We run feeder lines between stations, clinics and housing areas where a full-size bus is too long and drivers are scarce.
We want an automated, battery-electric, low-floor shuttle bus, to be built in our own body shop.

1. Volume is 50 buses a year. We have saws, plate cutting, welding, and plain lathes and mills. Other work may be bought in.
2. Length is 6.9 m. Width is at most 2.55 m over everything that sticks out. The bus must pass our 3.5 m depot doors and turn in 22 m between kerbs.
3. Payload is 4,500 kg. The empty bus should weigh less than 8,300 kg.
4. It needs at least eight fixed seats, and a wheelchair place of 1,300 x 750 mm with restraints.
5. At a stop the entrance is at most 300 mm above the road, with no step from there to the wheelchair place. The door opens at least 1,050 mm clear and can be released by hand from inside and outside (UN R107).
6. A wheelchair and rider of 300 kg together must board from a 150 mm kerb at a slope of 12% or less.
7. The traction supply is 566 V with 140 kW peak. The bus must reach 70 km/h, start fully laden on our 20% depot ramp, and run 100 km between charges with the heating on. It charges at our combined Type 2 posts.
8. It must sense traffic all round. A driver's place stays, with an emergency stop that leaves the steering working.
9. Wheels come from our stock: 19.5 inch, eight studs on a 275 mm circle, 221 mm spigot.
10. Scraped body sections must be replaceable one at a time.
11. We aim at a build cost below 300,000 dollars a bus, with tooling written off over the first 100 buses.

**Design reasoning**

## What a full bus puts on its wheels

An empty mass of 7,500 kg and the 4,500 kg payload make 12,000 kg. I split this as 5,500 kg in front and 6,500 kg behind; both loads must still be worked out from the pieces' places, with the payload where it is worst. Suspension parts must stay below yield at 3 g, the rear axle at 2.5 g. The other cases are kneeling at a stop, full lock, and a laden start on 20%.

## Where the heavy things go

| Question | Chosen | Rejected, and why |
|---|---|---|
| Batteries | Three packs under the floor | On the roof, 1,000 kg sits about 2.7 m higher: 1,000 x 2.7 / 12,000 raises the centre of gravity by 0.22 m |
| Front axle | Double wishbones | A beam 120 deep at hub height (447) has its underside at 387. The front rails' tops, at 320, come up to 405 when the wheels droop by 85 |
| Drive | Motor and gears on the rear beam axle | A motor in the frame needs a jointed shaft in the 650 between frame end and axle, where links and anti-roll bar sit |
| Skin | Formed sheet panels | Injection moulds for panels 1.5 m long can't be written off over 100 buses |

The floor is flat at 340 from behind the cab to the rear podium. Four cross members, 1,240 apart, make three bays. Each bay takes a pack 105 high, hung by six M12 bolts, with 180 of ground clearance. The driver sits over the front axle. The equipment room stands over the rear one, on a deck at 1,020.

## A front corner that kneels

The body drops 70, so the entrance comes to 270. The front air spring stands 285 from the upper wishbone's inner pivot, and the outer pivot is at 401. The spring therefore closes by 70 x 285 / 401 = 50, and the gap over its buffer is 51.

Laden, the spring gives 35 kN at 8 bar, which puts 24.9 kN on the outer pivot. The arm is bent by 24.9 x 0.1157 = 2.88 kN m at the spring. A plate 40 thick has (241 - 26) x 40² / 6 = 57,300 mm³ there: 50 MPa, or 151 MPa at 3 g, against a yield of 345. At 10 bar the spring gives 44 kN, the reserve for raising the body.

## A rear axle that carries its own motor

The twin tyres' centre is 875 from the bus's middle and the spring 450. The axle tube sees 31.9 kN x 0.425 = 13.6 kN m. A tube of 130 x 14 has 134,000 mm³: 101 MPa, or 253 MPa at 2.5 g. S355 yields at 355. Fatigue of the welds on this tube and at the wishbones' eyes isn't shown, and must be worked out before release.

Three helical stages, 63:21, 72:27 and 57:19, give 24:1. The motor's 520 N m peak becomes 12,480 N m at the wheels, or 29.8 kN at a tyre radius of 0.419 m. The 20% ramp needs about 24.3 kN with rolling resistance. The lasting 210 N m gives 5,040 N m.

Both gear-case halves are the same iron casting, which saves a pattern. Their bearing cups are pressed in while each half is empty, so no press force goes through the rollers.

## One steering column for driver and computer

A 10 N m actuator with two motors turns the same column as the hand wheel. It only works the valve of a hydraulic 18:1 gear, which gives 3,500 N m. Turning both laden tyres at standstill on dry asphalt may take 4,700 N m (0.7 x 27 kN x 0.124 m x 2, with levers of nearly equal length). The computer must therefore steer while rolling.

## Frame and skin at 50 a year

| Family | Material | Process and what it asks |
|---|---|---|
| Sills, cross members, rails | S355 box tube | Sawn and welded; straight pieces, plain cuts |
| Body bows | S355 box tube | Rolled and bent; halves joined at the crown |
| Towers, hangers, decks | S355 plate | Laser cut; flat outlines, tapped holes |
| Wishbones | S355 plate, 40 | Plasma cut; edges bevelled for full-depth eye welds |
| Knuckles | 42CrMo4 | Turned, then milled on the slant |
| Hubs, gear case | Ductile iron | Cast and machined; the case has 2 degrees of draft |
| Gears | 16MnCr5 | Hobbed, hardened; flanks ground by a gear shop |
| Outer panels | ASA, 5 and 6.5 | Formed over moulds, trimmed by router; open shapes, rounded creases |
| Flat roof | Aluminium, 3 | Laser cut |
| Sensor and lamp housings | PA12 | Printed; no tools for many small shapes |
| Floor | Plywood, 20 | Routed |

Elastic adhesive holds the panels, so they can grow in the sun. One panel can be cut free and replaced.

Glass, seats, axle bearings, brakes, air springs, dampers, steering gear, door drive, the motor's stator and rotor, packs, heat pump and computers are bought.

## Seeing all round, and stopping

Four long-range and four short-range lidars, twelve radars and ten cameras cover the surroundings. Two of the cameras replace the driver's mirrors. Aluminium posts lead the heat of the three front long-range lidars into their carrier plate.

The stop button has two channels, each with its own relay. The relays in series feed the traction contactor, the inverter's torque enable and the release of the spring brakes. The steering pump stays on.

## Getting people in

Two leaves slide 605 each, and plug outward by 45 at the start. The hand ramp is 10 mm aluminium, 900 wide. With 300 kg in the middle it sees 2,943 N x 994 / 4 over 15,000 mm³, or 49 MPa, against a yield of some 190.

## Cables and hoses that follow the axle

Power cables, coolant and air lines run through bushed holes of 25 in the cross members, six a side. Two looms run in the roof edges. Everything that goes to the rear axle hangs in a loop with slack for its travel.

## Order of building and service

1. Weld underframe, bows, cab and rear frame; paint.
2. Build front corners and rear axle on the bench, then hang them.
3. Fit the equipment, cab units, floor, door drive and seats.
4. Bond glass and panels; fit sensors.
5. Lift in the packs from below; fit wheels.

The packs come out downward. Screwed side and tail hatches open the equipment room.

## Check against the brief

| Target | Verdict |
|---|---|
| 50 a year | Processes chosen for it; hours not costed, and to be added up for each bus before release |
| Length 6.9 m | Met: 6,900, at the rear lidar's dome |
| Width 2.55 m | Met: 2,468 over the waist pods |
| 3.5 m doors | Met: about 3,120, and 3,170 raised |
| 22 m turn | Met: 5.13 / sin 33° = 9.4 m to the outer kingpin, about 19.4 m across the tyres |
| Payload 4,500 kg, empty below 8,300 kg | Empty mass met at about 7,535 kg; to be weighed. Payload missed by 35 kg, as the axle limits add up to 12,000 |
| Seats, wheelchair place | Seats met: nine fixed, one tip-up. Place missed at its front corners: two of its four tie-downs, 85 high, stand there and leave 500 between them. These two must become loose ones that click into flush floor sockets once the chair is in |
| Entrance 300, no step | Height met: 270. No step missed by 10 while the ramp is out, as its empty well is that deep; when it is stowed, only its hinge stands up, by 10 at both ends. The well's inner edge must be bevelled, and both ends of the ramp from below, as it turns over on its way out. The hinge must be slimmed to a wall of 4 round its pin, which leaves 5 standing up |
| Door 1,050, hand release | Met: 1,207; one control inside, one outside |
| Ramp 12%, 300 kg | Met: (265 - 155) / 994 = 11%; 49 MPa |
| 566 V, 140 kW | Met by the inverter's rating; the motor is rated at 80 kW lasting, and its peak is to be tested |
| 70 km/h | Met: 505 rpm x 2.63 m gives just under 80; at 70 the lasting 80 kW gives 4.1 kN, against some 2.1 of rolling and air drag |
| Laden start on 20% | Start met: 29.8 kN against 24.3. The ramp's top must be measured and rounded before any bus crosses it, which the buyer has yet to agree to: a sharp edge needs about 250 of clearance in the middle of the wheelbase, where the packs hang at 180, or at 230 with the bus raised. At its foot the bus must be raised, or the front bumper grazes: (907 - 44) x 0.2 = 173, and its edge is at 168 |
| 100 km | Not shown: 126 kWh, 80% used, allows 1.0 kWh/km. Heat pump and computer alone can take 8.9 kWh an hour, so the use must be worked out at the line's average speed, to be asked of the buyer, and then tested |
| Type 2 charging | Plug met: combined inlet at the tail. The controller that talks to a DC post, and its lead, aren't in the model yet and must be added |
| Sensing all round | To be tested on the road |
| Driver's place, stop with steering | Place met: seat, wheel and pedals stay. Stop met in the circuit; to be tested |
| Stock wheels | Met: 275 circle, 221 spigot |
| Single body sections | Met: separate panels on adhesive |
| 300,000 dollars | Not costed; quotes, hours and a hundredth of the tooling must be summed before release. Formed panels, sawn tube and the shared casting serve it |

Weak spots that stay open:

- The axle limits have no reserve. Adding up the pieces gives some 35 kg more than 7,500. Both limits must rise by 100 kg, once tyres, brakes and bearings are checked for it; the rear tube then sees 257 MPa.
- Without a kerb the ramp lies at 15 degrees, and a helper would have to push 300 kg against 2,943 N x sin 15° = 760 N. That is too much for one, so a sign must keep the ramp to 150 kerbs.
- Each knuckle is drilled together with its brake plate and steering arm. A spare comes as a set of three.
- At full lock with the buffer squeezed, the brake chamber passes the upper wishbone by an estimated 6 mm. This is to be tried on the first axle. A touch could cost a front brake, so the upper wishbone must be milled 6 thinner from below near its outer end, where it is bent half as much as at the spring.
- A few uprights in a hundred may need a bush flange faced to fit.
- The front towing cap has no towing eye behind it. One must be added to the frame.

I have yet to work these changes into the model that follows. The front tie-downs, the ramp's sign, ends and hinge, its bevelled well, the upper wishbones, the towing eye, the charging controller and the axle limits hold up its release, as do the sums still owed on axle loads, weld fatigue, hours and cost.

design.py (build123d, millimetres) builds the pieces and their assembly, and ends with product, the parts list, where each made piece names the folder of its shop programs. Its other words: bodies: what moves as one, the first standing still; joins: how the copies of a body hold; joints: a tree, each at 0 in the pose drawn; stops: copies that meet at the end of a range; loops: pins that close a linkage; couples: gears, screws, belts and cables; followers: pushed along until they touch; rolls: how it runs on the floor; springs: their two ends; cables: drawn only; order: each copy with the way it comes from, and how far; show: about six seconds of the product at work; along: threaded on before the wire is fixed; bends: pressed aside as the other moves; carries: the load of its use; yearly: how many are made in a year; spec: the ratings, loads, sizes and flows of such a product; drives: what moves each axis; tools: tool points with their payload; tolerances: datums, sizes and fits that matter, by piece. Part 1 of 12:

FILE: design.py
"""Automated low-floor electric shuttle bus, 6.9 m. x runs from the nose to the tail, the door is on the +y side."""

import math
from functools import cache

from build123d import *


def sin(degrees):
    return math.sin(math.radians(degrees))


def cos(degrees):
    return math.cos(math.radians(degrees))


def tan(degrees):
    return math.tan(math.radians(degrees))


def rect(u0, u1, v0, v1, radius=0):
    return [(u0, v0, radius), (u1, v0, radius), (u1, v1, radius), (u0, v1, radius)]


def centred(width, height, radius=0):
    return rect(-width / 2, width / 2, -height / 2, height / 2, radius)


def twin(half):
    """The corners of a half outline at u > 0, and their mirror images."""
    return [*half, *((-p[0], *p[1:]) for p in reversed(half) if p[0])]


def grid(us, vs):
    return [(u, v) for u in us for v in vs]


def ring(diameter, count, first=0):
    return [(diameter / 2 * cos(first + 360 * k / count), diameter / 2 * sin(first + 360 * k / count)) for k in range(count)]


# Main sizes
LENGTH, HALF_WIDTH, CLEARANCE, FLOOR = 6900, 1150, 180, 340
FRONT_AXLE, WHEELBASE = 920, 5130
REAR_AXLE = FRONT_AXLE + WHEELBASE
CAB_END, BAY = 2170, 1500
DOOR_END, SALOON_END = CAB_END + BAY, CAB_END + 2 * BAY
DOOR_MID = CAB_END + BAY / 2
KNEEL, RAISE = 70, 50
CLEAR_HOLE = {3: 3.4, 4: 4.5, 5: 5.5, 6: 6.6, 8: 9, 10: 11, 12: 13.5, 16: 17.5, 20: 22}
HEX_HEAD = {6: (10, 4), 8: (13, 5.3), 10: (16, 6.4), 12: (18, 7.5), 16: (24, 10), 20: (30, 12.5)}  # ISO 4017: across flats, height
CAP_HEAD = {3: (5.5, 2.5), 4: (7, 3), 5: (8.5, 4), 6: (10, 5), 8: (13, 6), 10: (16, 8), 12: (18, 10), 16: (24, 14), 20: (30, 17)}  # ISO 4762: diameter, key
NUT = {8: (13, 6.8), 10: (16, 8.4), 12: (18, 10.8), 16: (24, 14.8), 20: (30, 18)}  # across flats, height of the hexagon
PITCH = {3: 0.5, 4: 0.7, 5: 0.8, 6: 1, 8: 1.25, 10: 1.5, 12: 1.75, 16: 2, 20: 2.5}
FINE_PITCH = 1.5  # of glands and oil plugs
PEG_SLOT, BOLT_SLOT = 1, 2  # how much longer than wide a slot is that takes up the scatter of a bought unit's pegs or bolt holes

WALL, SEAM, STAND_OFF = 5, 3, 17  # a panel's wall, half a seam, and how far the bows lie under the skin
THICK_WALL = 6.5  # of the fenders and the rear bumper, which the wheels throw stones at
SIDE_RADIUS, WIDEST = 15000, 1400
ROOF, COVE_RADIUS, ROOF_EDGE = 2880, 220, 700
SKIRT, BELT, CANT = 330, 970, 2530
GROOVE = (722, 788, 8)  # from, to, depth
ROOF_GAP = 6  # the adhesive under the roof; there and on the sides it is thick enough to let the panels grow in the sun
ROOF_SHEET, ROOF_BEARERS, REAR_BEARERS = 3, (-365, 20), (5627, 6083)  # the flat roof is aluminium sheet; its bearers from the middle of a bay, and over the equipment room
GLASS = 5
RIDGE, VALLEY = 18, 10  # radii of a panel's outside and inside creases
CAB_TAPER, CAB_SLOPE = 6.8, 7.7  # degrees by which the cab narrows and falls toward the nose
CAB_ROOF, CAB_CROWN_RADIUS, CAB_CORNER, CAB_ROOF_EDGE = 3085, 9000, 105, 770
SPOILER_TIP, SPOILER_ANGLE = 3470, 30
NOSE_RADIUS, SCREEN_RAKE, NOSE_RAKE = 2000, 10, 6.7
COWL, SCREEN_TOP = (68, 1130), 2625
PILLAR_ANGLE, PILLAR_LEAN, PILLAR_WIDTH, PILLAR_SEAM = 43, 2.2, 124, 1365
PILLAR_EDGE = ((266, 865, 1130), (500, 865 - 1470 * tan(PILLAR_LEAN), 2600))  # where the windscreen meets the pillar
CAB_WINDOW = [(1880, 1085), (1405, 1372, 60), (412, 1250, 30), (627, 2605, 60), (1590, 2755, 80), (1880, 2572)]
B_WINDOW = [(CAB_END, BELT), (2045, BELT, 40), (1880, 1085), (1880, 2572), (1985, CANT, 120), (CAB_END, CANT)]
VENT_PANE = rect(835, 1300, 1555, 1935, 45)
FRONT_ARCH = [(1385, 172), (1378, 600, 500), (1205, 972, 230), (560, 985, 210), (402, 785)]
FLARE = [(2400, 40), (2400, 1110), (1400, 1060, 3000), (545, 1015, 230), (365, 700, 600), (365, 40)]
FLARE_ROOT = [(2400, 40), (2400, 1940), (1400, 1890, 900), (385, 1280, 130), (285, 700, 600), (285, 40)]
FLARE_ROOT_Y, FLARE_MEAN_SLOPE, FLARE_SPREAD = 900, 44, 12  # the shoulder slopes less than the mean, the cheek more
FLARE_EVEN = [(0, 0), (0, -0.3), (0, -0.3), (0, 0), (0.08, 0), (0.08, 0)]  # in walls: the inside's corners are shifted so, for an even wall
LAMP_TOP = 912
ROCKER_FROM, ROCKER_TO = 1590, 5345
REAR_ARCH, REAR_ARCH_Z, REAR_LIP, LIP_LEAN = 485, 445, (605, 17), 1.7  # radius, centre; the lip's radius and height
QUARTER_TOP, LOUVRE_FOOT, QUARTER_END, TAIL_FOOT = 1392, 1782, 6562, 785
SENSOR_BAY = [(5715, QUARTER_TOP), (5900, QUARTER_TOP), (5900, 1512)]
TAIL_TOP, TAIL_CORNER, TAIL_DRAFT = 6800, 125, 3  # x at the cant line, radius, lean of the tail's face and sides
HATCH, HATCH_MID, HATCH_DEPTH = centred(1700, 1300, 70), 1780, 14
TAIL_POCKET = (62, 22)  # draft, and how much rounder than other creases
BUMPER_TUCK = 9
TAIL_LAMP = (790, 935, 330, 170)  # y, z, width, height
NOSE_PANEL, NOSE_DEPTH = twin([(556, -478, 25), (672, -280, 90), (790, -205), (864, -150, 40), (864, 18), (430, 2, 3000), (0, -SEAM, 6000)]), 193  # from the cowl
WIPER_WELL = twin([(85, -95, 25), (160, 120, 25)])
BUMPER_FOOT, BUMPER_LIP, BUMPER_TOP, BUMPER_EDGE, BUMPER_RECESS = 168, 238, 725, 895, 32
CORNER_FIELD, FOG_LAMP = (720, 470), (20, -95)  # y, z; the lamp's place in it
CORNER_OUTLINE = [(-75, -172), (105, -172), (135, -90), (135, 330), (-200, 330)]
VENT_OUTLINE = [(-25, 10), (90, 10), (90, 165), (35, 165), (-25, 60)]
ROOF_LIGHT = rect(60, 640, -400, 400, 90)  # from the middle of its bay
PERFORATION = (34, 7, 19)  # pitch, smallest and largest hole

# Welded steel structure; tubes are (width, height, wall)
MAIN_TUBE, DECK_TUBE, DECK_SIDE_TUBE, BOW_TUBE = (80, 140, 8), (80, 100, 6), (60, 80, 5), (80, 60, 4)
POST_TUBE, WAIST_TUBE, PURLIN_TUBE, BEARER_TUBE = (60, 60, 4), (40, 60, 3), (80, 40, 5), (40, 25, 3)
SIDE_BEAM_TUBE, DIAGONAL_POST = (60, 40, 5), (100, 60, 5)
DECK_RAIL_TUBE = (60, 30, 4)  # it lies 144 over the outer rear tyre, which a one-wheel bump lifts by 104 to the buffer and by 137 with the buffer squeezed by 40%
FRAME_TOP, SILL_IN, SILL_FROM, RAIL_Y, RAIL_FROM = 320, 1005, 1480, 180, 220
CROSS_FIRST, CROSS_PITCH = 1640, 1240
CROSS_X = [CROSS_FIRST + k * CROSS_PITCH for k in range(4)]
FRAME_END = CROSS_X[3] + 40
QUARTER_POST, BUMPER_POST = (5960, 1101), (410, 780)  # x and outer face; y and top
BOW_FOOT, BOW_BEND, REAR_BOW = 380, 200, 6540
FOOT_PLATE, GUSSET, SEAT_POST = (120, 93, 20), (160, 240, 8), (140, 20)  # length, width, thickness; reach, height, thickness; width, thickness
CAB_DECK, CAB_DECK_END, STEP_HALF, STEPS = 1025, 1700, 225, [(950, 800), (1450, 570)]  # underside; each step's riser and tread
STEP_CHEEK, CHEEK_THROAT = 6, 150  # thickness; radius of its inside corner
REAR_DECK, REAR_DECK_HALF, REAR_DECK_END, REAR_RAIL_Y = 1012, 1062, 6790, 450  # underside
CAB_SIDE, CAB_SIDE_LEAN, A_POST, B_POST, CAB_WAIST = 1118, 0.034, 120, 1880, 1500
FLOOR_TIE, COWL_FILLER = (370, 895), (360, 838)  # x and half length
CAB_RAIL = (2690, 2885)  # its height at the front and at the back
HEADER, HEADER_WEB, CAB_PURLIN_Y = 2640, 660, 560
HEADER_DUCTS = grid((-690, 0, 690), [2740])
TOWER_GAP, TOWER_PLATE, SPRING_CAP, STEERING_PLATE, STEERING_WALL = 368, 12, 900, 548, 15
TOWER_WALL, FRONT_CAP, WEB_BACK, WEB_TOP, PIVOT_LUG_X = 20, 25, 34, 50, 114  # the web lies behind the wishbones' pivots, and reaches above the upper one
PACK_LEDGE, PACK_BOLTS, PACK_EARTH, WALL_PLATE_Y, FIRE_WALL = 250, (-750, 0, 750), (-875, 215), 1063, 3
FLOOR_DUCTS, FLOOR_DUCT = grid((-935, -972), (211, 243, 275)), 25  # y, z of the cables and hoses under the floor, on either side

# Wheel end
FRONT_TYRE, REAR_TYRE = (894, 285, 210, -75), (838, 245, 172, -128)  # diameter, width, rim width, middle; 285/70 and 245/70 R19.5
RIM_RADIUS, WHEEL_DISC, TREAD_NOTCHES = 247.5, 12, 64
FRONT_SEAT, REAR_SEAT = 1060, 863
FRONT_HUB_Z, REAR_HUB_Z = FRONT_TYRE[0] / 2, REAR_TYRE[0] / 2
STUDS, STUD_NECK, SPIGOT = ring(275, 8), 22, 221  # the standard 8-stud hub of 19.5 inch wheels
HUB_BACK, HUB_FRONT, HUB_FLANGE, HUB_BOLTS = -150, 54, 25, ring(175, 8, 22.5)
HUB_BEARING, SHAFT_BEARING, ROTOR_BEARING, END_BEARING = (80, 125, 36), (50, 110, 42), (50, 110, 27), (45, 85, 19)  # 33016, 32310, 6310 and 6209
K80, K50, K45, SEAT_FIT = 40.01, 25.01, 22.51, 0.03  # radii of the bearings' seats on shafts, k6; a seat in a housing is that much smaller, N7
RING_STEP, PILOT = (3.9, 2.3), 7  # the step that squeezes an O-ring of 3 by 23%: width, depth; the length of the spigot inside it
INNER_BEARING, OUTER_BEARING, CUP_SET_BACK = -135, 30, 6
FRONT_SHORTER = 50  # the front hub is that much shorter than the rear one, so that its kingpin stands close to the tyre's middle
CONE_SEAT, CONE_SPACER = 39.985, (96, 80.2)  # the standing cones slide on, g6; the nut clamps them on a spacer that is faced to leave 0.05 end float
TUBE_END, SPINDLE_PILOT, SEAL_LAND = -180, 60, 55
CARRIER, CARRIER_PLATE, CALIPER_BOLTS = -215, 20, grid((126, 160), (-92, 92))
DRIVE_PLATE, HUB_CAP, CAP_BOSS, HUB_THREAD = 48, 12, 13, 28
SPLINE = 45
CUP_SEAT, CAP_RADIUS = (HUB_BEARING[1] - SEAT_FIT) / 2, 108
MOUTH = [(CUP_SEAT + RING_STEP[0], 0), (CUP_SEAT + RING_STEP[0], -RING_STEP[1]), (CUP_SEAT + 0.5, -RING_STEP[1]), (CUP_SEAT, -RING_STEP[1] - 0.5)]  # of hub and drive plate
CAP_SPIGOT = [(CUP_SEAT - 1, -PILOT), (CUP_SEAT - 0.05, 1 - PILOT), (CUP_SEAT - 0.05, 0), (CAP_RADIUS, 0)]
CAP_PROFILE = [(0, -CAP_BOSS), (20, -CAP_BOSS), (20, -PILOT), *CAP_SPIGOT, (CAP_RADIUS, HUB_CAP - 1), (CAP_RADIUS - 1, HUB_CAP), (0, HUB_CAP)]
PLATE_PROFILE = [(SPLINE / 2, -PILOT), *CAP_SPIGOT, (CAP_RADIUS, DRIVE_PLATE - 1), (CAP_RADIUS - 1, DRIVE_PLATE), *((r, DRIVE_PLATE + z) for r, z in MOUTH),
                 (CUP_SEAT, DRIVE_PLATE - PILOT - 0.5), (SPLINE / 2, DRIVE_PLATE - PILOT - 0.5)]
HUB_PROFILE, FRONT_HUB_PROFILE = (
    [(71, back), (104, back), (105, back + 1), (105, -HUB_FLANGE - 10), (115, -HUB_FLANGE), (164, -HUB_FLANGE), (165, 1 - HUB_FLANGE), (165, -1), (164, 0),
     (SPIGOT / 2 - 0.1, 0), (SPIGOT / 2 - 0.1, HUB_FRONT - 2), (SPIGOT / 2 - 2, HUB_FRONT), *((r, HUB_FRONT + z) for r, z in MOUTH), (CUP_SEAT, OUTER_BEARING - 36), (56, OUTER_BEARING - 36),
     (56, inner + 36), (CUP_SEAT, inner + 36), (CUP_SEAT, inner), (70, inner), (70, back + 1)] for back, inner in ((HUB_BACK + shift, INNER_BEARING + shift) for shift in (0, FRONT_SHORTER)))
REAR_JOURNAL, FRONT_JOURNAL = ([(SEAL_LAND, inner - 1), (SEAL_LAND - 1, inner), (CONE_SEAT, inner), (CONE_SEAT, OUTER_BEARING - 5), (39, OUTER_BEARING - 4), (37.5, OUTER_BEARING - 4), (37.5, 44), (36, 45.5)]
                               for inner in (INNER_BEARING, INNER_BEARING + FRONT_SHORTER))
SPINDLE_PROFILE = [(27.5, TUBE_END - SPINDLE_PILOT), (50, TUBE_END - SPINDLE_PILOT), (50.95, TUBE_END - SPINDLE_PILOT + 1), (50.95, TUBE_END), (58, TUBE_END), (65, TUBE_END + 7), (65, TUBE_END + 12),
                   (SEAL_LAND, TUBE_END + 22), *REAR_JOURNAL, (27.5, 45.5)]
KNUCKLE_RADIUS, KNUCKLE_BACK, KNUCKLE_FACE = 95, -268, CARRIER + FRONT_SHORTER
KNUCKLE_PROFILE = [(0, KNUCKLE_BACK), (KNUCKLE_RADIUS - 3, KNUCKLE_BACK), (KNUCKLE_RADIUS, KNUCKLE_BACK + 3), (KNUCKLE_RADIUS, KNUCKLE_FACE), (SEAL_LAND, KNUCKLE_FACE), *FRONT_JOURNAL, (25, 45.5), (25, 37), (0, 37)]
CARRIER_BOLTS, CALIPER_RISE = twin([(75, -13), (64, 40)]), 10  # degrees by which the front caliper sits above the axle, clear of the lower pivot at full lock
CARRIER_THROAT, JAW_RELIEF = (107, 62, 60), 8  # the corner and radius between the front carrier plate's jaws; how far its lower jaw is cut back for the pivot bolt's head at full lock
DOWEL, CARRIER_DOWELS, ARM_DOWELS = (16, 40), twin([(72, 14)]), twin([(48, -18)])  # two hardened dowels carry the 8.5 kN m of a brake, and two the 3.6 kN m of a steering arm
DOWEL_SEAT = DOWEL[0] - 0.03  # P7: each dowel is pressed fast into the knuckle or into one half of the gear case, and its other hole is H7
COVER_SEAT, COVER_RADIUS, COVER_WALL = 46, 260, 3.5
COVER_FACE = [(COVER_RADIUS, 0), (COVER_RADIUS - 0.2, 10), (196, 28), (192, 33), (184, 33), (180, 28), (100, 36), (72, 36), (64, 44), (31, 44), (29.5, 36)]
COVER_FOOT = HUB_FRONT + HUB_CAP - COVER_SEAT
COVER_POST = 160

# Front suspension and steering, in a frame whose y runs outward
PIVOT_HOLE, PIVOT_PLAY, EYE, BUSH, EYE_LENGTH, BUSH_FLANGE = 24, 0.08, 56, 32, 50, 3.5
SIDE_PLAY, BUSH_FIT, PIVOT_THREAD = 0.5, 0.04, 27  # a bush closes by its fit when it is pressed in, and then runs with 0.05
LOWER_PIVOT, UPPER_PIVOT = (300, 335), (360, 565)
INNER_EYE, OUTER_EYE, WISHBONE = 130, 44, 40  # the plate's thickness: the air spring stands on the upper wishbone, and the lower one takes most of the braking force
TRUNNION_NOTCH = (18, 12)  # between the outer eyes, where the trunnion swings: depth, corner radius
EYE_ROOT, EYE_BEVEL = 3, 41  # the plate's ends are bevelled from both faces, so that the eyes are welded right through: root face, bevel angle
KEY_HOLE = (620, 70)  # in the lower wishbone, under the piston's screw: y, diameter
PISTON_COUNTERBORE = (26, 17)  # under the upper wishbone, DIN 974 for the piston's M16 screw: diameter, depth
JIG_HOLES = twin([(145, 440)])  # they hold a wishbone on the mill and in the welding jig, and lie where it is hardly bent
KINGPIN_Y, KINGPIN, INCLINATION, CASTER = 850, 45, 8, 3  # y at the hub's height; the axis meets the road 72 inside the tyre's middle and 24 ahead of it
TRUNNION, TRUNNION_ARM = (80, 40, 70), 72  # length along its pivot, reach outside the kingpin, height; from kingpin to pivot
LOWER_OUTER, UPPER_OUTER = (KINGPIN_Y - (z - FRONT_HUB_Z) * tan(INCLINATION) - TRUNNION_ARM / cos(INCLINATION) for _, z in (LOWER_PIVOT, UPPER_PIVOT))
LOWER_WISHBONE, UPPER_WISHBONE = (LOWER_PIVOT[0], LOWER_OUTER, 395), (UPPER_PIVOT[0], UPPER_OUTER, 535)  # y of the inner pivot, the outer pivot and the throat
TRUNNION_AT = (UPPER_PIVOT[1] - LOWER_PIVOT[1]) / 2 / cos(INCLINATION) / cos(CASTER)  # along the kingpin from its middle, as are the heights that follow
THRUST_WASHER, KINGPIN_SHIM, STEERING_ARM, KINGPIN_THREAD, KINGPIN_HEAD = 8, 1.8, 25, (36, 26), (60, 10)
KNUCKLE_TOP, ARM_FOOT = TRUNNION_AT - TRUNNION[2] / 2 - THRUST_WASHER, TRUNNION[2] / 2 - TRUNNION_AT + KINGPIN_SHIM + 0.2
KNUCKLE_FOOT, KNUCKLE_BORE, ARM_SCREWS, ARM_SCREW_SEAT, ARM_COUNTERBORE = ARM_FOOT + STEERING_ARM, 50, twin([(64, 15)]), 31, 33
KINGPIN_GRIP, KINGPIN_RADIUS = 2 * TRUNNION_AT + TRUNNION[2], KINGPIN / 2 - 0.025
KINGPIN_PROFILE = [(0, -KINGPIN_HEAD[1]), (KINGPIN_HEAD[0] / 2 - 1, -KINGPIN_HEAD[1]), (KINGPIN_HEAD[0] / 2, 1 - KINGPIN_HEAD[1]), (KINGPIN_HEAD[0] / 2, 0), (KINGPIN_RADIUS, 0), (KINGPIN_RADIUS, KINGPIN_GRIP - 1),
                   (KINGPIN_RADIUS - 1, KINGPIN_GRIP), (KINGPIN_THREAD[0] / 2, KINGPIN_GRIP), (KINGPIN_THREAD[0] / 2, KINGPIN_GRIP + KINGPIN_THREAD[1] - 1.5),
                   (KINGPIN_THREAD[0] / 2 - 1.5, KINGPIN_GRIP + KINGPIN_THREAD[1]), (0, KINGPIN_GRIP + KINGPIN_THREAD[1])]
SPRING_Y, SPRING_EARS, SPRING_PORT, SPRING_FOOT = 645, [(-155, 0), (155, 0)], 75, 577.5
FRONT_PISTON_FOOT = UPPER_PIVOT[1] + WISHBONE / 2  # the front pistons stand a little further up in their bellows than the rear ones
BELLOWS, PISTON, PISTON_TOP, BUFFERS = 270, 200, 190, (68, 56)  # the body kneels onto the buffers, front and rear; they stop a bump before damper or tyre meets anything
DAMPER_Y, DAMPER_EYES, FORK, LUG, LUG_RISE = 465, (397.5, 850), 80, 12, 50
FRONT_DAMPER_EYES = (LOWER_PIVOT[1] + WISHBONE / 2 + LUG_RISE, DAMPER_EYES[1])
RUBBER_EYE, RUBBER_SLEEVE = (70, 56, 46), 34  # of dampers, radius rods and the anti-roll bar: outside, bore, width; only the bush's steel sleeve fills the fork, so the eye can tilt in it
DAMPER_TUBE, DAMPER_OUT = 315, (30, 85)  # how far a front and a rear damper extend until the rebound buffer bears: 85 at either wheel
DAMPER_GUIDE, REBOUND_BUFFER = 25, 20
DROP_PIVOT, GEAR_BOLTS, STEERING_RATIO, COLUMN_TURN = (400, 642), grid((-55, 55), (-55, 55)), 18, 700
# The steering arms point forward and outward: at full lock the inner wheel turns 40 degrees and the outer one 33, about one centre on the rear axle's line
LEVER, LINK_ARM, DROP_ARM, ARM_BALL = (44, 66), 160, (50, 180), (185, 45)  # its faces behind the steering plate's front; its pin above the pivot; its ball inward and below; the knuckle's ball ahead and outward
CENTRE_LINK, BALL_NECK, INNER_NECK, INNER_THREAD = 35, 43, 56, 25
OUTER_BALL, OUTER_NECK, BALL_COLLAR = 44, 27, 46  # a tyre steered against a kerb puts 19.4 kN on the ball, and 260 MPa on its neck
CENTRE_LINK_X, CENTRE_LINK_Z = STEERING_PLATE + LEVER[1] + 2 + CENTRE_LINK / 2, DROP_PIVOT[1] + LINK_ARM
LINK_BUSH = (22, 25)
COLUMN, COLUMN_TOP, WHEEL_TILT, COLUMN_REACH, ACTUATOR_BOLTS = (468, -490), 1480, 35, 315, grid((-30, 130), (-95, 95))

# Rear axle; u runs along the gear train from the wheels' axis
# Its helical gears are hobbed and case-hardened; their flanks are to be ground by a gear shop, as there is no gear grinder here
LINK_X, LINK, LINK_Y, LINK_Z = 5920, 450, 450, (289, 549)
DIAGONAL, DIAGONAL_Y, DIAGONAL_FORK, DIAGONAL_BALL, DIAGONAL_LUG = 700, -270, 50, 50, 70  # the rod that holds the axle sideways
FORK_FACES = [s * LINK_Y + offset for s in (-1, 1) for offset in (FORK / 2, -FORK / 2 - LUG)]
REAR_SPRING_X, REAR_DAMPER_X, AXLE_TUBE = REAR_AXLE + 90, REAR_AXLE + 300, (130, 14)
ROLL_BAR, ROLL_BAR_AXIS, ROLL_ARM, ROLL_BEND = 50, (5690, 765), 250, 70  # with its bushes it gives 510 kN m a radian, and halves the body's roll
DROP_LINK, SADDLE, SADDLE_Y, SADDLE_BOLTS, ROLL_SEAT = 140, (90, 60, 40), 345, [(-64, 0), (64, 0)], (170, 25)  # a saddle: diameter, width, from the bar's axis to its face; the seat: width, thickness
ROLL_EYE_X, ROLL_SEAT_Z, DROP_LINK_Z = ROLL_BAR_AXIS[0] + ROLL_ARM, ROLL_BAR_AXIS[1] + SADDLE[2], ROLL_BAR_AXIS[1] - DROP_LINK
OIL_PUMP, OIL_PUMP_BOLTS = (REAR_AXLE + 145, 440), [(0, -45), (0, 45)]
SPRING_BRAKE, SPRING_BRAKE_U, SPRING_BRAKE_FACE = (170, 240), 190, -278  # the chamber, type 16/24: diameter and length; ahead of the axle; inside the tyre
STAGES = [(6, 57, 19, 240), (4, 72, 27, 220), (4, 63, 21, 176)]  # normal module, wheel, pinion, centre distance: 24 : 1 in all
HELIX = {stage: math.degrees(math.acos(stage[0] * (stage[1] + stage[2]) / 2 / stage[3])) for stage in STAGES}  # 18.2, 25.8 and 17.3 degrees
SHAFT_U = [sum(stage[3] for stage in STAGES[:k]) for k in range(4)]
TRAIN_SLOPE, BACKLASH, SHOULDER, WHEEL_WIDTH, WHEEL_SEAT = 20, 0.3, 90, 64, 60
SHRUNK = WHEEL_SEAT / 2 + 0.045  # the wheels are shrunk on, and keyed as well
RING_FACE, RING_BORE, RING_BOLTS = (-70, 10), 250, ring(290, 12)
PINION_FACES, PINION_HANDS = [(-72, 12), (24, 88), (-88, -28)], (1, -1, 1)  # a layshaft's wheel and pinion have the same hand, so that their thrusts oppose
CASE = [(-200, -212, 190), (490, -156, 200), (715, -88, 70), (715, 88, 70), (490, 156, 200), (-200, 212, 190)]  # its inside at the split
CASE_FLOOR, CASE_WALL, CASE_SIDE, CASE_FLANGE, CASE_BOSS, CASE_DRAFT = 96, 16, 32, 20, 150, 2
SHIM, CASE_CORD, CASE_GROOVE = 1, 4, (10, 5, 1.5)  # the groove in the split: its middle from the inside, width, depth
SLIDE_FIT, WAVE_SPRING = 0.03, (84, 74, 3, 0.6)  # the rotor's three outer rings slide, G7, and a wave spring preloads them; its diameters, fitted height and thickness
CASE_SEATS = [(HUB_BEARING[1] - SEAT_FIT, HUB_BEARING[2] + SHIM, 108, 100), *2 * [(SHAFT_BEARING[1] - SEAT_FIT, SHAFT_BEARING[2] + SHIM, 88, 0)],
              (ROTOR_BEARING[1] + SLIDE_FIT, ROTOR_BEARING[2] + SHIM, 88, 70)]  # diameter, depth, recess, way through
OIL_PORTS, OIL_FACE = [(-70, 165), (370, 100)], CASE_FLOOR + CASE_SIDE - 1.5  # the pump's suction and the level plug in the right half; the breather, which is the filler too, and the oil jet in the left
CASE_RIM = [(745, 44), (704, 117), (624, 147), (541, 172), (457, 189), (370, 196), (284, 203), (199, 210), (113, 217), (26, 224), (-59, 220), (-138, 185), (-196, 123), (-227, 43)]
CASE_BOLTS = [(u, v * (-1) ** k) for k, (u, v) in enumerate(CASE_RIM)]  # 28 of M12, class 10.9, at 55 kN clamp 650 N a mm of the split, where a 2 g bump with the full load pulls 390
CASE_THREADS = [(u, -v) for u, v in CASE_BOLTS]  # every other screw comes from the other half
CASE_DOWELS, CASE_BOSSES = [(156, -214), (156, 214)], (240, 150, 150, 176)
TUBE_BOLTS, MOTOR_BOLTS, SHIELD_BOLTS = ring(190, 8, 22.5), ring(140, 6), ring(262, 6)
STATOR, ROTOR, MOTOR_END, SEAL_TRACK = (185, 375), (205, 355), 400, 24.98  # the bearing slides over the seal's track to its seat
FINAL_SHAFT = [(0, -131), (24, -131), (K50, -130), (K50, -SHOULDER), (38, -SHOULDER), (38, -72), (64, -72), (66, -70), (66, 10), (64, 12), (40, 12), (40, 26), (SHRUNK, 26), (SHRUNK, 88), (29, 89), (K50, 89), (K50, 130), (24, 131), (0, 131)]
MIDDLE_SHAFT = [(0, -131), (24, -131), (K50, -130), (K50, -89), (29, -89), (SHRUNK, -88), (SHRUNK, -26), (40, -26), (40, 24), (62, 24), (64, 26), (64, 86), (62, 88), (38, 88), (38, SHOULDER), (K50, SHOULDER), (K50, 130), (24, 131), (0, 131)]
MOTOR_SHAFT = [(0, -404), (21.5, -404), (K45, -403), (K45, -ROTOR[0]), (SEAL_TRACK, -ROTOR[0]), (SEAL_TRACK, -SHOULDER - ROTOR_BEARING[2]), (K50, -SHOULDER - ROTOR_BEARING[2]), (K50, -SHOULDER), (36, -SHOULDER), (36, -88), (46.5, -88), (48, -86.5), (48, -29.5), (46.5, -28), (34, -28), (34, SHOULDER),
               (K50, SHOULDER), (K50, 130), (24, 131), (0, 131)]
MOTOR_FOOT, FOOT_LAND, MOTOR_VENT = 15, 158, (-48, -82)
FOOT_PROFILE = [(28, -5), (34, -5), (34.95, -4), (34.95, 0), (FOOT_LAND / 2, 0), (FOOT_LAND / 2, RING_STEP[1]), (138, RING_STEP[1]), (138, MOTOR_FOOT), (113.95, MOTOR_FOOT), (113.95, MOTOR_FOOT + 2), (113, MOTOR_FOOT + 3), (28, MOTOR_FOOT + 3)]
AXLE_FLANGE, FLANGE_NECK, NECK_PILOT, NECK_LAND = 20, 70, 8, 1.5  # thickness; height of its tapered neck, which keeps the flange's bending away from the tube's butt weld; the pilot that backs this weld, and its root face
TUBE_OUT, TUBE_IN = AXLE_TUBE[0] / 2, AXLE_TUBE[0] / 2 - AXLE_TUBE[1]
FLANGE_PROFILE = [(40, -PILOT), (49, -PILOT), (49.95, 1 - PILOT), (49.95, 0), (118, 0), (118, AXLE_FLANGE), (82.5, AXLE_FLANGE), (78, AXLE_FLANGE + 5),
                  (TUBE_OUT, FLANGE_NECK - AXLE_TUBE[1] + NECK_LAND), (TUBE_IN + NECK_LAND, FLANGE_NECK), (TUBE_IN - 0.05, FLANGE_NECK), (TUBE_IN - 0.05, FLANGE_NECK + NECK_PILOT - 1),
                  (TUBE_IN - 1, FLANGE_NECK + NECK_PILOT), (TUBE_IN - 4, FLANGE_NECK + NECK_PILOT), (TUBE_IN - 4, 2 * AXLE_FLANGE), (40, AXLE_FLANGE)]
PHASE_GLANDS, WATER_GLANDS, RESOLVER_GLAND = ring(190, 9, 50)[:3], ring(190, 18)[10::7], (0, -88)
MOTOR_HOUSING = [(114, MOTOR_FOOT), (138, MOTOR_FOOT), (138, MOTOR_END - CASE_BOSS), (120 + RING_STEP[0], MOTOR_END - CASE_BOSS), (120 + RING_STEP[0], MOTOR_END - CASE_BOSS - RING_STEP[1]),
                 (120.5, MOTOR_END - CASE_BOSS - RING_STEP[1]), (120, MOTOR_END - CASE_BOSS - RING_STEP[1] - 0.5), (120, STATOR[0] + 30 - CASE_BOSS), (114, STATOR[0] + 30 - CASE_BOSS)]
END_SEAT = (END_BEARING[1] + SLIDE_FIT) / 2
RESOLVER_SIZE, RESOLVER_SCREWS = (130, 88, 16), [(56 * cos(a), 56 * sin(a)) for a in (30, 150, 250)]  # its bore passes over the end bearing; the screws are unevenly spaced, so it fits one way only
END_SHIELD = [(0, 16), (137, 16), (138, 15), (138, 0), (119.985, 0), (119.985, -5), (119, -6), (72, -6), (70, -24), (65.5, -24), (65.015, -23.5), (65.015, -20), (43.5, -20), (END_SEAT, -19),
              (END_SEAT, 4 + WAVE_SPRING[2]), (36, 4 + WAVE_SPRING[2]), (36, 9), (0, 9)]

# Sensors and lamps are (width, height, depth, corner radius); their sizes are those of such units
LONG_LIDAR, SHORT_LIDAR, CAMERA, RADAR = (110, 58, 70, 10), (80, 80, 44, 40), (44, 40, 45, 8), (100, 84, 22, 10)
HEADLAMP, MICROPHONE, INDICATOR, SPY_CAMERA = (90, 90, 80, 45), (26, 26, 22, 13), (22, 104, 16, 6), (26, 26, 28, 13)
SHELL, SEAT_PLAY = 2, 0.3  # of the printed housings
SEAT_FLOOR, PEGS, PEG = 5, grid([0], (-18, 18)), (5, 4)  # under a lidar or headlamp, which is screwed on and clocked by two pegs; their diameter and length
LIDAR_POST, LIDAR_RISE, LIDAR_POST_SCREWS = (90, 12), 82, [(-25, 0), (25, 0)]  # width, thickness; it leads 2 W/K from a long lidar's back into the sensor carrier
COOLER, COOLER_BOSS, COOLER_NOSE, COOLER_REACH = (50, 110), 24, 18, 32  # behind the rear long lidar, which it holds 23 K over the air
BAR_RADIUS, BAR_NOSE, BAR_FOOT, BAR_JOINTS = 2250, 150, HEADER + 20, (299, 564)
BAR_TOP, BAR_DEPTH, BAR_BACK, LID_LAP = 2815, 140, 486, 20
BAR_SECTION = [(28, BAR_FOOT), (0, 2695, 20), (42, 2795, 25), (110, BAR_TOP, 60), (BAR_DEPTH, BAR_TOP), (BAR_DEPTH, BAR_FOOT)]  # depth behind its nose, height
BAR_BOLTS = [(x, s * y) for x, y in ((410, 150), (440, 450)) for s in (-1, 1)]
HOOD_SCREWS = {"middle": [(250, -110), (250, 110)], "cheek": [(262, -345), (298, -520)], "pod": [(330, -610), (474, -1035)]}
POD_RINGS = [(BAR_FOOT, 26), (2695, 0), (2850, 46), (2872, 70)]  # height, and how far the front stands back
POD_WINDOW = twin([(66, -40, 14), (70, 20, 20), (38, 96, 12)])
POD_FACET = [(-40, 0, 8), (15, -42, 6), (80, -42, 6), (80, 42, 6), (15, 42, 6)]  # the sunk arrow beside the window
REAR_BAR_SECTION, REAR_BAR_JOINTS = [(6700, 2660), (6868, 2690, 25), (6892, 2790, 30), (6800, 2866, 30), (6700, 2866)], (235, 615, 1000)
REAR_BAR_DUCTS = [(y, 2735) for y in (-640, -70, 640)]
WAIST_POD = [(905, rect(378, 560, 1305, 1385, 20)), (1100, rect(565, 772, 1268, 1452, 28)), (1185, rect(635, 824, 1286, 1482, 32)), (1220, rect(660, 818, 1302, 1472, 32)), (1234, rect(690, 798, 1324, 1452, 30))]
MIRROR_ARM = [(890, rect(545, 690, 2486, 2548, 20)), (985, rect(548, 660, 2496, 2556, 20)), (1080, rect(600, 715, 2578, 2644, 20)), (1114, rect(575, 770, 2615, 2716, 20)), (1200, rect(610, 805, 2650, 2728, 20))]
WAIST_FIN = [(1222, rect(655, 700, -1175, -1150, 10)), (1290, rect(630, 780, -1185, -1115, 20))]
POD_CABLE, MIRROR_CABLE = (520, 1345), (640, 2518)
MIRROR_SLOT, MIRROR_AIM = rect(728, 840, 2678, 2700, 5), (15, 20)  # the slot in the wing's tip; its camera looks rearward, so many degrees outward and down
SIDE_POD = [(-8, -122, 14), (52, -122, 14), (118, 40, 30), (104, 108, 25), (-92, 108, 25), (-108, 50, 25)]
LAMPS, LAMP_Z, LAMP_BRACKET, LAMP_SCREWS = ((182, 788), (210, 902)), 817, 335, [(-665, 765), (-700, 850)]
LAMP_JOINT = 846
REFLECTORS, SIDE_MARKER_Z = ((1440, THICK_WALL), (2090, THICK_WALL), (4135, WALL)), 1110  # x, and the wall of the panel that each lies on
MONITOR_Z, MONITOR_SCREWS = 2200, grid([0], (-32, 32))
LAMP_COWL = [(228, rect(-960, -840, 759, 875, 50)), (285, rect(-1052, -880, BUMPER_TOP - 30, 893, 60)), (342, rect(-1102, -935, BUMPER_TOP - 30, 862, 50)), (400, rect(-1124, -1010, BUMPER_TOP - 30, 776, 30))]
BUMPER_CORNER = [(110, 224, 236, 1023, 316, 1115), (230, 210, 236, 1048, 374, 1136), (790, 210, 277, 1071, 520, 1185)]  # height; x at the bumper's edge; x, y of its knee and of its far end
CORNER_TRIM = [(150, BUMPER_FOOT), (288, BUMPER_FOOT), (305, 230), (388, BUMPER_TOP - 2), (150, BUMPER_TOP - 2)]
LOUVRE_SHEET, ROOF_LIGHT_LAP = 2, 30
HATCH_SHEET, HATCH_POST, HATCH_RAIL, HATCH_RAILS = 3, (785, 12, 50), (20, 40, 2), (-585, -335, -20, 575)  # a post: y, thickness, depth; the rails' heights from the hatch's middle
HATCH_SCREWS = grid((-HATCH_POST[0], HATCH_POST[0]), (-560, -335, -20, 270, 560))
ROOF_LIGHT_BEAD, END_BEAD, SKIRT_SEALS = 4, 32, ((CROSS_FIRST + 45, CAB_END - FOOT_PLATE[0] / 2), (SALOON_END + FOOT_PLATE[0] / 2, CROSS_X[3] - 25))
FLANGE_CORNERS = [(1158, -127), (1158, 15), (2470, 15), (2470, -105)]  # height, and how far behind the A post's middle
HATCH_BLOCK, SIDE_HATCH_SCREWS = (20, 30, 70), grid((QUARTER_POST[0] + 40, REAR_BOW - 50), (1440, 1730))
SIDE_HATCH_SLITS, SLIT = [(5970, 6150), (6210, 6440)], 12  # two vents in the side hatch's upper edge
FRONT_STAY, FRONT_STAYS, REAR_STAY, REAR_STAYS = (50, 4), twin([(200, 392)]), 20, twin([(400, 755)])  # width and thickness; y, z of their studs; thickness; y, z of their bolts

# Door, ramp and wiper
JAMB, LEAF_DEPTH, LEAF_TRAVEL, PLUG, SCREW_LEAD = 35, 35, 605, 45, 20
DOOR_SHELF, DOOR_BOLTS, HANGER_BOLTS = 2490, grid((2300, 3100, 3540), (795, 990)), [(28, 2362), (72, 2362)]
DOOR_RAIL, DOOR_SCREW, CROSS_RODS, DOOR_ROLLER = (900, 2425), (845, 2425), [(2190, 2464), (3650, 2464)], (DOOR_MID - 50, 880)
LEAF_EDGE, LEAF_FOOT, LEAF_HEAD, SQUEEZE = 8, FLOOR + 16, 2458, 4  # the rubber at the meeting edge; the frame's ends; how far the glass presses the portal's seal in
GLASS_INSET, STRIP_INSET = 9, 54  # from the jamb
GUIDE_SHAFT, GUIDE_ARM, GUIDE_GROOVE, GUIDE_ARMS, GUIDE_BEARINGS = (674, 1046), 107, 1099, (FLOOR + 3, 2286), (400, 2230)  # from the door's middle, y; the groove's y; heights
GUIDE_PLATE, GUIDE_FOOT, GUIDE_BOLTS = 15, 11, [(-26, 0), (26, 0)]
RELEASE, RELEASE_BRACKET = (90, 63, 40), (110, 6)  # the door's emergency controls to UN R107: flange, thread, depth; the inner one's bracket: size, thickness
OUTER_RELEASE, INNER_RELEASE = (1790, 1010), (2075, 1082, 1400)
RAMP, RAMP_HINGE, RAMP_PIN, RAMP_SWING = (900, 1000, 10), (1055, 335), 12, 204  # it meets the road at 195 degrees when the bus kneels, and at 203 when it is raised
RAMP_KNUCKLE, RAMP_LUG = (26, 50), 15
ROCKER_TOP = RAMP_HINGE[1] - (1100 - RAMP_HINGE[0]) * tan(RAMP_SWING) + RAMP[2] / 2 / cos(RAMP_SWING)
ROCKER = [(SILL_IN + 80, 182), (1094, 182), (1100, 200), (1100, ROCKER_TOP), (SILL_IN + 80, ROCKER_TOP)]

WIPER_PIVOT, WIPER_GAP, WIPER_JOINT, WIPER_TILT, WIPER_BLADE = 1085, 76, (600, 732, 66), 24, 900  # the joint: y, up the screen from the cowl, off the glass
WIPER_BOLTS = [(215, -70), (215, 70)]

# Saloon, cab and equipment room; the sizes of the bought units are those of their kind
FLOOR_HALF, FLOOR_JOINTS, PODIUM = 1030, (1682, CROSS_X[1], CROSS_X[2], 5036), (5040, 660)
RAMP_WELL = (DOOR_MID - RAMP[0] / 2 - 3, DOOR_MID + RAMP[0] / 2 + 3, RAMP_HINGE[0] - RAMP[1] + 2)
SEAT_ROWS, SEAT_Y, SEAT_Z, SEAT_WALL, SEAT_BOLTS, BENCH_X = (3990, 4700), (825, 385), 730, WALL_PLATE_Y - SEAT_POST[1], grid((-48, 48), (400, 700)), 5500
POLE, POLE_BEND, POLE_AISLE, POLE_CRANK, POLE_SCREWS, POLE_FLANGE = (35, 3), 120, 140, 1950, [(-30, 0), (30, 0)], 4
POLE_TOP, PURLIN_POLES = ROOF - WALL - ROOF_GAP - PURLIN_TUBE[1], (60, 700, 1360)
CEILING, HANDRAIL = ROOF - WALL - ROOF_GAP - BOW_TUBE[1] - 4, (-1090, 1100)
BULKHEAD, DECK_PLATE, SHELF, ROOF_LOOM = 5800, 8, 1760, (880, 2740)
SHELF_POSTS, SHELF_HALF, SHELF_BEAMS, SHELF_END = (5845, 6640), 1000, (6020, 6360), 6750
DECK_TOP, SHELF_TOP = REAR_DECK + DECK_PLATE, SHELF + DECK_PLATE
PACK, PACK_FOOT = (1050, 1800, 105), 180
# length, width, height, and where each stands
BATTERY, DISTRIBUTION, COMPRESSOR = (500, 260, 230, [(6130, -810), (6130, 810)]), (400, 300, 170, [(6160, -230)]), (460, 300, 380, [(6130, 230)])
CONVERTER, STEERING_PUMP, AIR_DRYER, CHARGER = (140, 300, 110, [(6685, -230)]), (140, 260, 220, [(6685, 230)]), (300, 120, 300, [(6130, 580)]), (400, 120, 330, [(6170, -580)])
HEAT_PUMP, RADIATOR, COMPUTER = (600, 740, 560, [(6190, 0)]), (480, 140, 500, [(6240, -910), (6240, 910)]), (450, 280, 420, [(6190, 620)])
HEADER_TANK, PRESSURE_CAP = (160, 120, 120), (56, 24)  # on the middle of a radiator's top, filled through the tail hatch
AIR_TANK = (620, 200, 210, [(6190, -510), (6190, -730)])
DRIVER_SEAT, CONSOLE, PEDALS = (300, 320, 260, [(1090, COLUMN[1])]), (240, 560, 330, [(570, 150)]), (150, 220, 210, [(520, -260)])  # 570 from shoulder to wheel, 740 from hip to pedal
SIDE_CONSOLE = (300, 120, 430, [(980, -820)])
FRONT_VALVES, FRONT_UNITS_X = (220, 100, 140, []), (1365, 1195)  # the front tank and valve block lie across the bus
BACKREST, PARTITION = (3380, -620), (3740, 800)
TIP_UP_Y, TIP_UP_POST = (-760, -440), (60, 15)
TIP_UP_BOLTS = grid(TIP_UP_Y, (715, 805))
STAND_BOLTS, STAND_FOOT, ANCHOR_BAR = grid((-85, 85), (-130, 130)), 8, (80, 20)
TIE_DOWN_X, TIE_DOWN_SPAN = (2225, 3825), (580, 260)  # the front and the rear retractors, and how far apart; to ISO 10542 the front straps rise at 47 degrees, and the rear ones at 38, under the backrest
DUCT, DECK_DUCTS, SHELF_DUCTS = 80, [*grid([5862], (-570, 570)), *grid([6446], (-600, 0, 600))], [(5875, 430), *grid([6620], (-430, 430))]
CAB_GROMMETS, AIR_DUCT, CEILING_DUCT = [(490, 0), (1540, 700)], rect(-340, -30, 1880, 2300, 8), rect(-645, -405, CEILING - 200, CEILING, 8)
DUCT_WALL, EXHAUST, PLENUM = 15, rect(-350, 350, 1855, 2325, 20), (5900, 6120, 250)  # of the foam ducts; the riser's front, back and half width
INLET, INLET_NOSE, INLET_BOLTS = (REAR_DECK_END, 560, 1330), (90, 110, 68), grid((-56, 56), (-45, 45))
SAFETY_BOX, BOARD, BOARD_POSTS, BOX_BOLTS = (6650, 720), (120, 160), grid((-54, 54), (-74, 74)), [(0, -112), (0, 112)]


SIDE, FRONT, PLAN = Plane.XZ, Plane.YZ, Plane.XY  # (x, z) out to the left; (y, z) toward the tail; (x, y) upward
ADD, CUT, KEEP = Mode.ADD, Mode.SUBTRACT, Mode.INTERSECT


def outline(points, grow=0):
    """A face through the corners (u, v) or (u, v, radius), offset outward by grow."""
    spots = [Vector(p[0], p[1]) for p in points]
    hand = math.copysign(1, sum(a.cross(b).Z for a, b in zip(spots, spots[1:] + spots[:1])))
    corners = []
    for k, here in enumerate(spots):
        come, go = (here - spots[k - 1]).normalized(), (spots[(k + 1) % len(spots)] - here).normalized()
        turn = math.atan2(come.cross(go).Z, come.dot(go))
        outward = (Vector(come.Y, -come.X) + Vector(go.Y, -go.X)).normalized() * hand
        convex = math.copysign(1, turn * hand)
        tip = here + outward * (grow / math.cos(turn / 2))
        radius = max(points[k][2] + grow * convex, 0.5) if len(points[k]) > 2 and points[k][2] else 0
        leg = radius * abs(math.tan(turn / 2))
        corners.append((tip - come * leg, tip - outward * (convex * radius * (1 / math.cos(turn / 2) - 1)), tip + go * leg))
    edges = []
    for (start, middle, end), following in zip(corners, corners[1:] + corners[:1]):
        if (end - start).length > 1e-6:
            edges.append(Edge.make_three_point_arc(start, middle, end))
        if (following[0] - end).length > 1e-6:
            edges.append(Edge.make_line(end, following[0]))
    return Face(Wire(edges))


def pad(plane, points, start, end, mode=ADD, grow=0):
    """Extrudes an outline on a plane from start to end along its normal."""
    extrude(plane.offset(start) * outline(points, grow), amount=end - start, dir=plane.z_dir, mode=mode)


def block(x0, x1, y0, y1, z0, z1, mode=ADD, radius=0):
    pad(PLAN, rect(x0, x1, y0, y1, radius), z0, z1, mode)


def rounds(plane, spots, diameter, start, end, mode=ADD):
    """Extrudes a circle at each spot (u, v) of a plane."""
    discs = [plane.offset(start) * Pos(u, v) * Face(Wire.make_circle(diameter / 2)) for u, v in spots]
    extrude(discs, amount=end - start, dir=plane.z_dir, mode=mode)


def holes(plane, spots, diameter, start, end):
    rounds(plane, spots, diameter, start, end, CUT)


def long_holes(plane, spots, width, length, start, end):
    """Cuts a round-ended slot at each spot; width lies along u, length along v."""
    for u, v in spots:
        pad(plane, rect(u - width / 2, u + width / 2, v - length / 2, v + length / 2, min(width, length) / 2), start, end, CUT)


def blend(plane, sections, mode=ADD, ruled=True):
    """Lofts through (height, outline) or (height, outline, grow) over a plane."""
    loft([plane.offset(height) * outline(*rest) for height, *rest in sections], ruled=ruled, mode=mode)


def spun(profile, plane=PLAN, mode=ADD, grow=0):
    """Revolves corners (radius, height) about the normal of a plane."""
    section = Plane(plane.origin, plane.x_dir, -plane.y_dir) * outline(profile, grow)
    revolve(section, Axis(plane.origin, plane.z_dir), mode=mode)


def frame(origin, normal, along=None):
    """A plane whose x lies as nearly as it can along the given way."""
    normal = Vector(normal).normalized()
    along = Vector(along or ((0, 1, 0) if abs(normal.X) > 0.9 else (1, 0, 0)))
    return Plane(origin, along - normal * along.dot(normal), normal)


def at(origin, normal=(0, 0, 1), along=None):
    return frame(origin, normal, along).location


def beyond(point, normal):
    """Cuts away all that lies beyond a plane."""
    split(bisect_by=frame(point, normal), keep=Keep.BOTTOM)


def across(place):
    """The place of a piece's mirror image on the other side of the bus."""
    plane = Plane(place)
    origin, along, normal = (Vector(v.X, -v.Y, v.Z) for v in (plane.origin, plane.x_dir, plane.z_dir))
    return Plane(origin, along, normal).location


def both(*places):
    """The places on the left, then those on the right, for a piece that is its own mirror image."""
    return [*places, *(across(place) for place in places)]


def spread(places, spots, height=0, down=False):
    """A place at each spot of each given place; down turns it over."""
    return [place * Pos(u, v, height) * Rot(180 * down, 0, 0) for place in places for u, v in spots]


def mirrored(piece):
    with BuildPart() as part:
        add(piece)
        mirror(about=Plane.XZ, mode=Mode.REPLACE)
    return part.part


def turned(profile):
    with BuildPart() as part:
        spun(profile)
    return part.part


def sleeve(outer, bore, length, lead=0.8):
    """A ring on z = 0, with lead-in chamfers."""
    r, b = outer / 2, bore / 2
    return turned([(b, lead), (b + lead, 0), (r - lead, 0), (r, lead), (r, length - lead), (r - lead, length), (b + lead, length), (b, length - lead)])


def plate(points, thickness, drilled=None, windows=()):
    """A flat piece on z = 0; drilled maps a diameter to its spots."""
    with BuildPart() as part:
        pad(PLAN, points, 0, thickness)
        for window in windows:
            pad(PLAN, window, 0, thickness, CUT)
        for diameter, spots in (drilled or {}).items():
            holes(PLAN, spots, diameter, 0, thickness)
    return part.part


def box_tube(section, length, start=(-1, 0, 0), end=(1, 0, 0)):
    """A box section (width, height, wall) along x from 0; start and end are the outward normals of its saw cuts."""
    width, height, wall = section
    with BuildPart() as part:
        pad(FRONT, centred(width, height, 2 * wall), -200, length + 200)
        pad(FRONT, centred(width, height, 2 * wall), -200, length + 200, CUT, -wall)
        beyond((0, 0, 0), start)
        beyond((length, 0, 0), end)
    return part.part


def strut_place(section, a, b, up, start, end):
    way = (Vector(b) - Vector(a)).normalized()
    return Plane(a, way, Vector(up) - way * way.dot(Vector(up))).location


def strut(section, a, b, up, start, end):
    """A box section from a to b, its height toward up, sawn to lie on faces with the normals start and end."""
    plane = Plane(strut_place(section, a, b, up, start, end))
    own = [Vector(*(Vector(n).dot(axis) for axis in (plane.x_dir, plane.y_dir, plane.z_dir))) for n in (start, end)]
    return box_tube(section, (Vector(b) - Vector(a)).length, own[0] * -math.copysign(1, own[0].X), own[1] * math.copysign(1, own[1].X))


def hexagon(flats):
    return ring(flats / cos(30), 6)
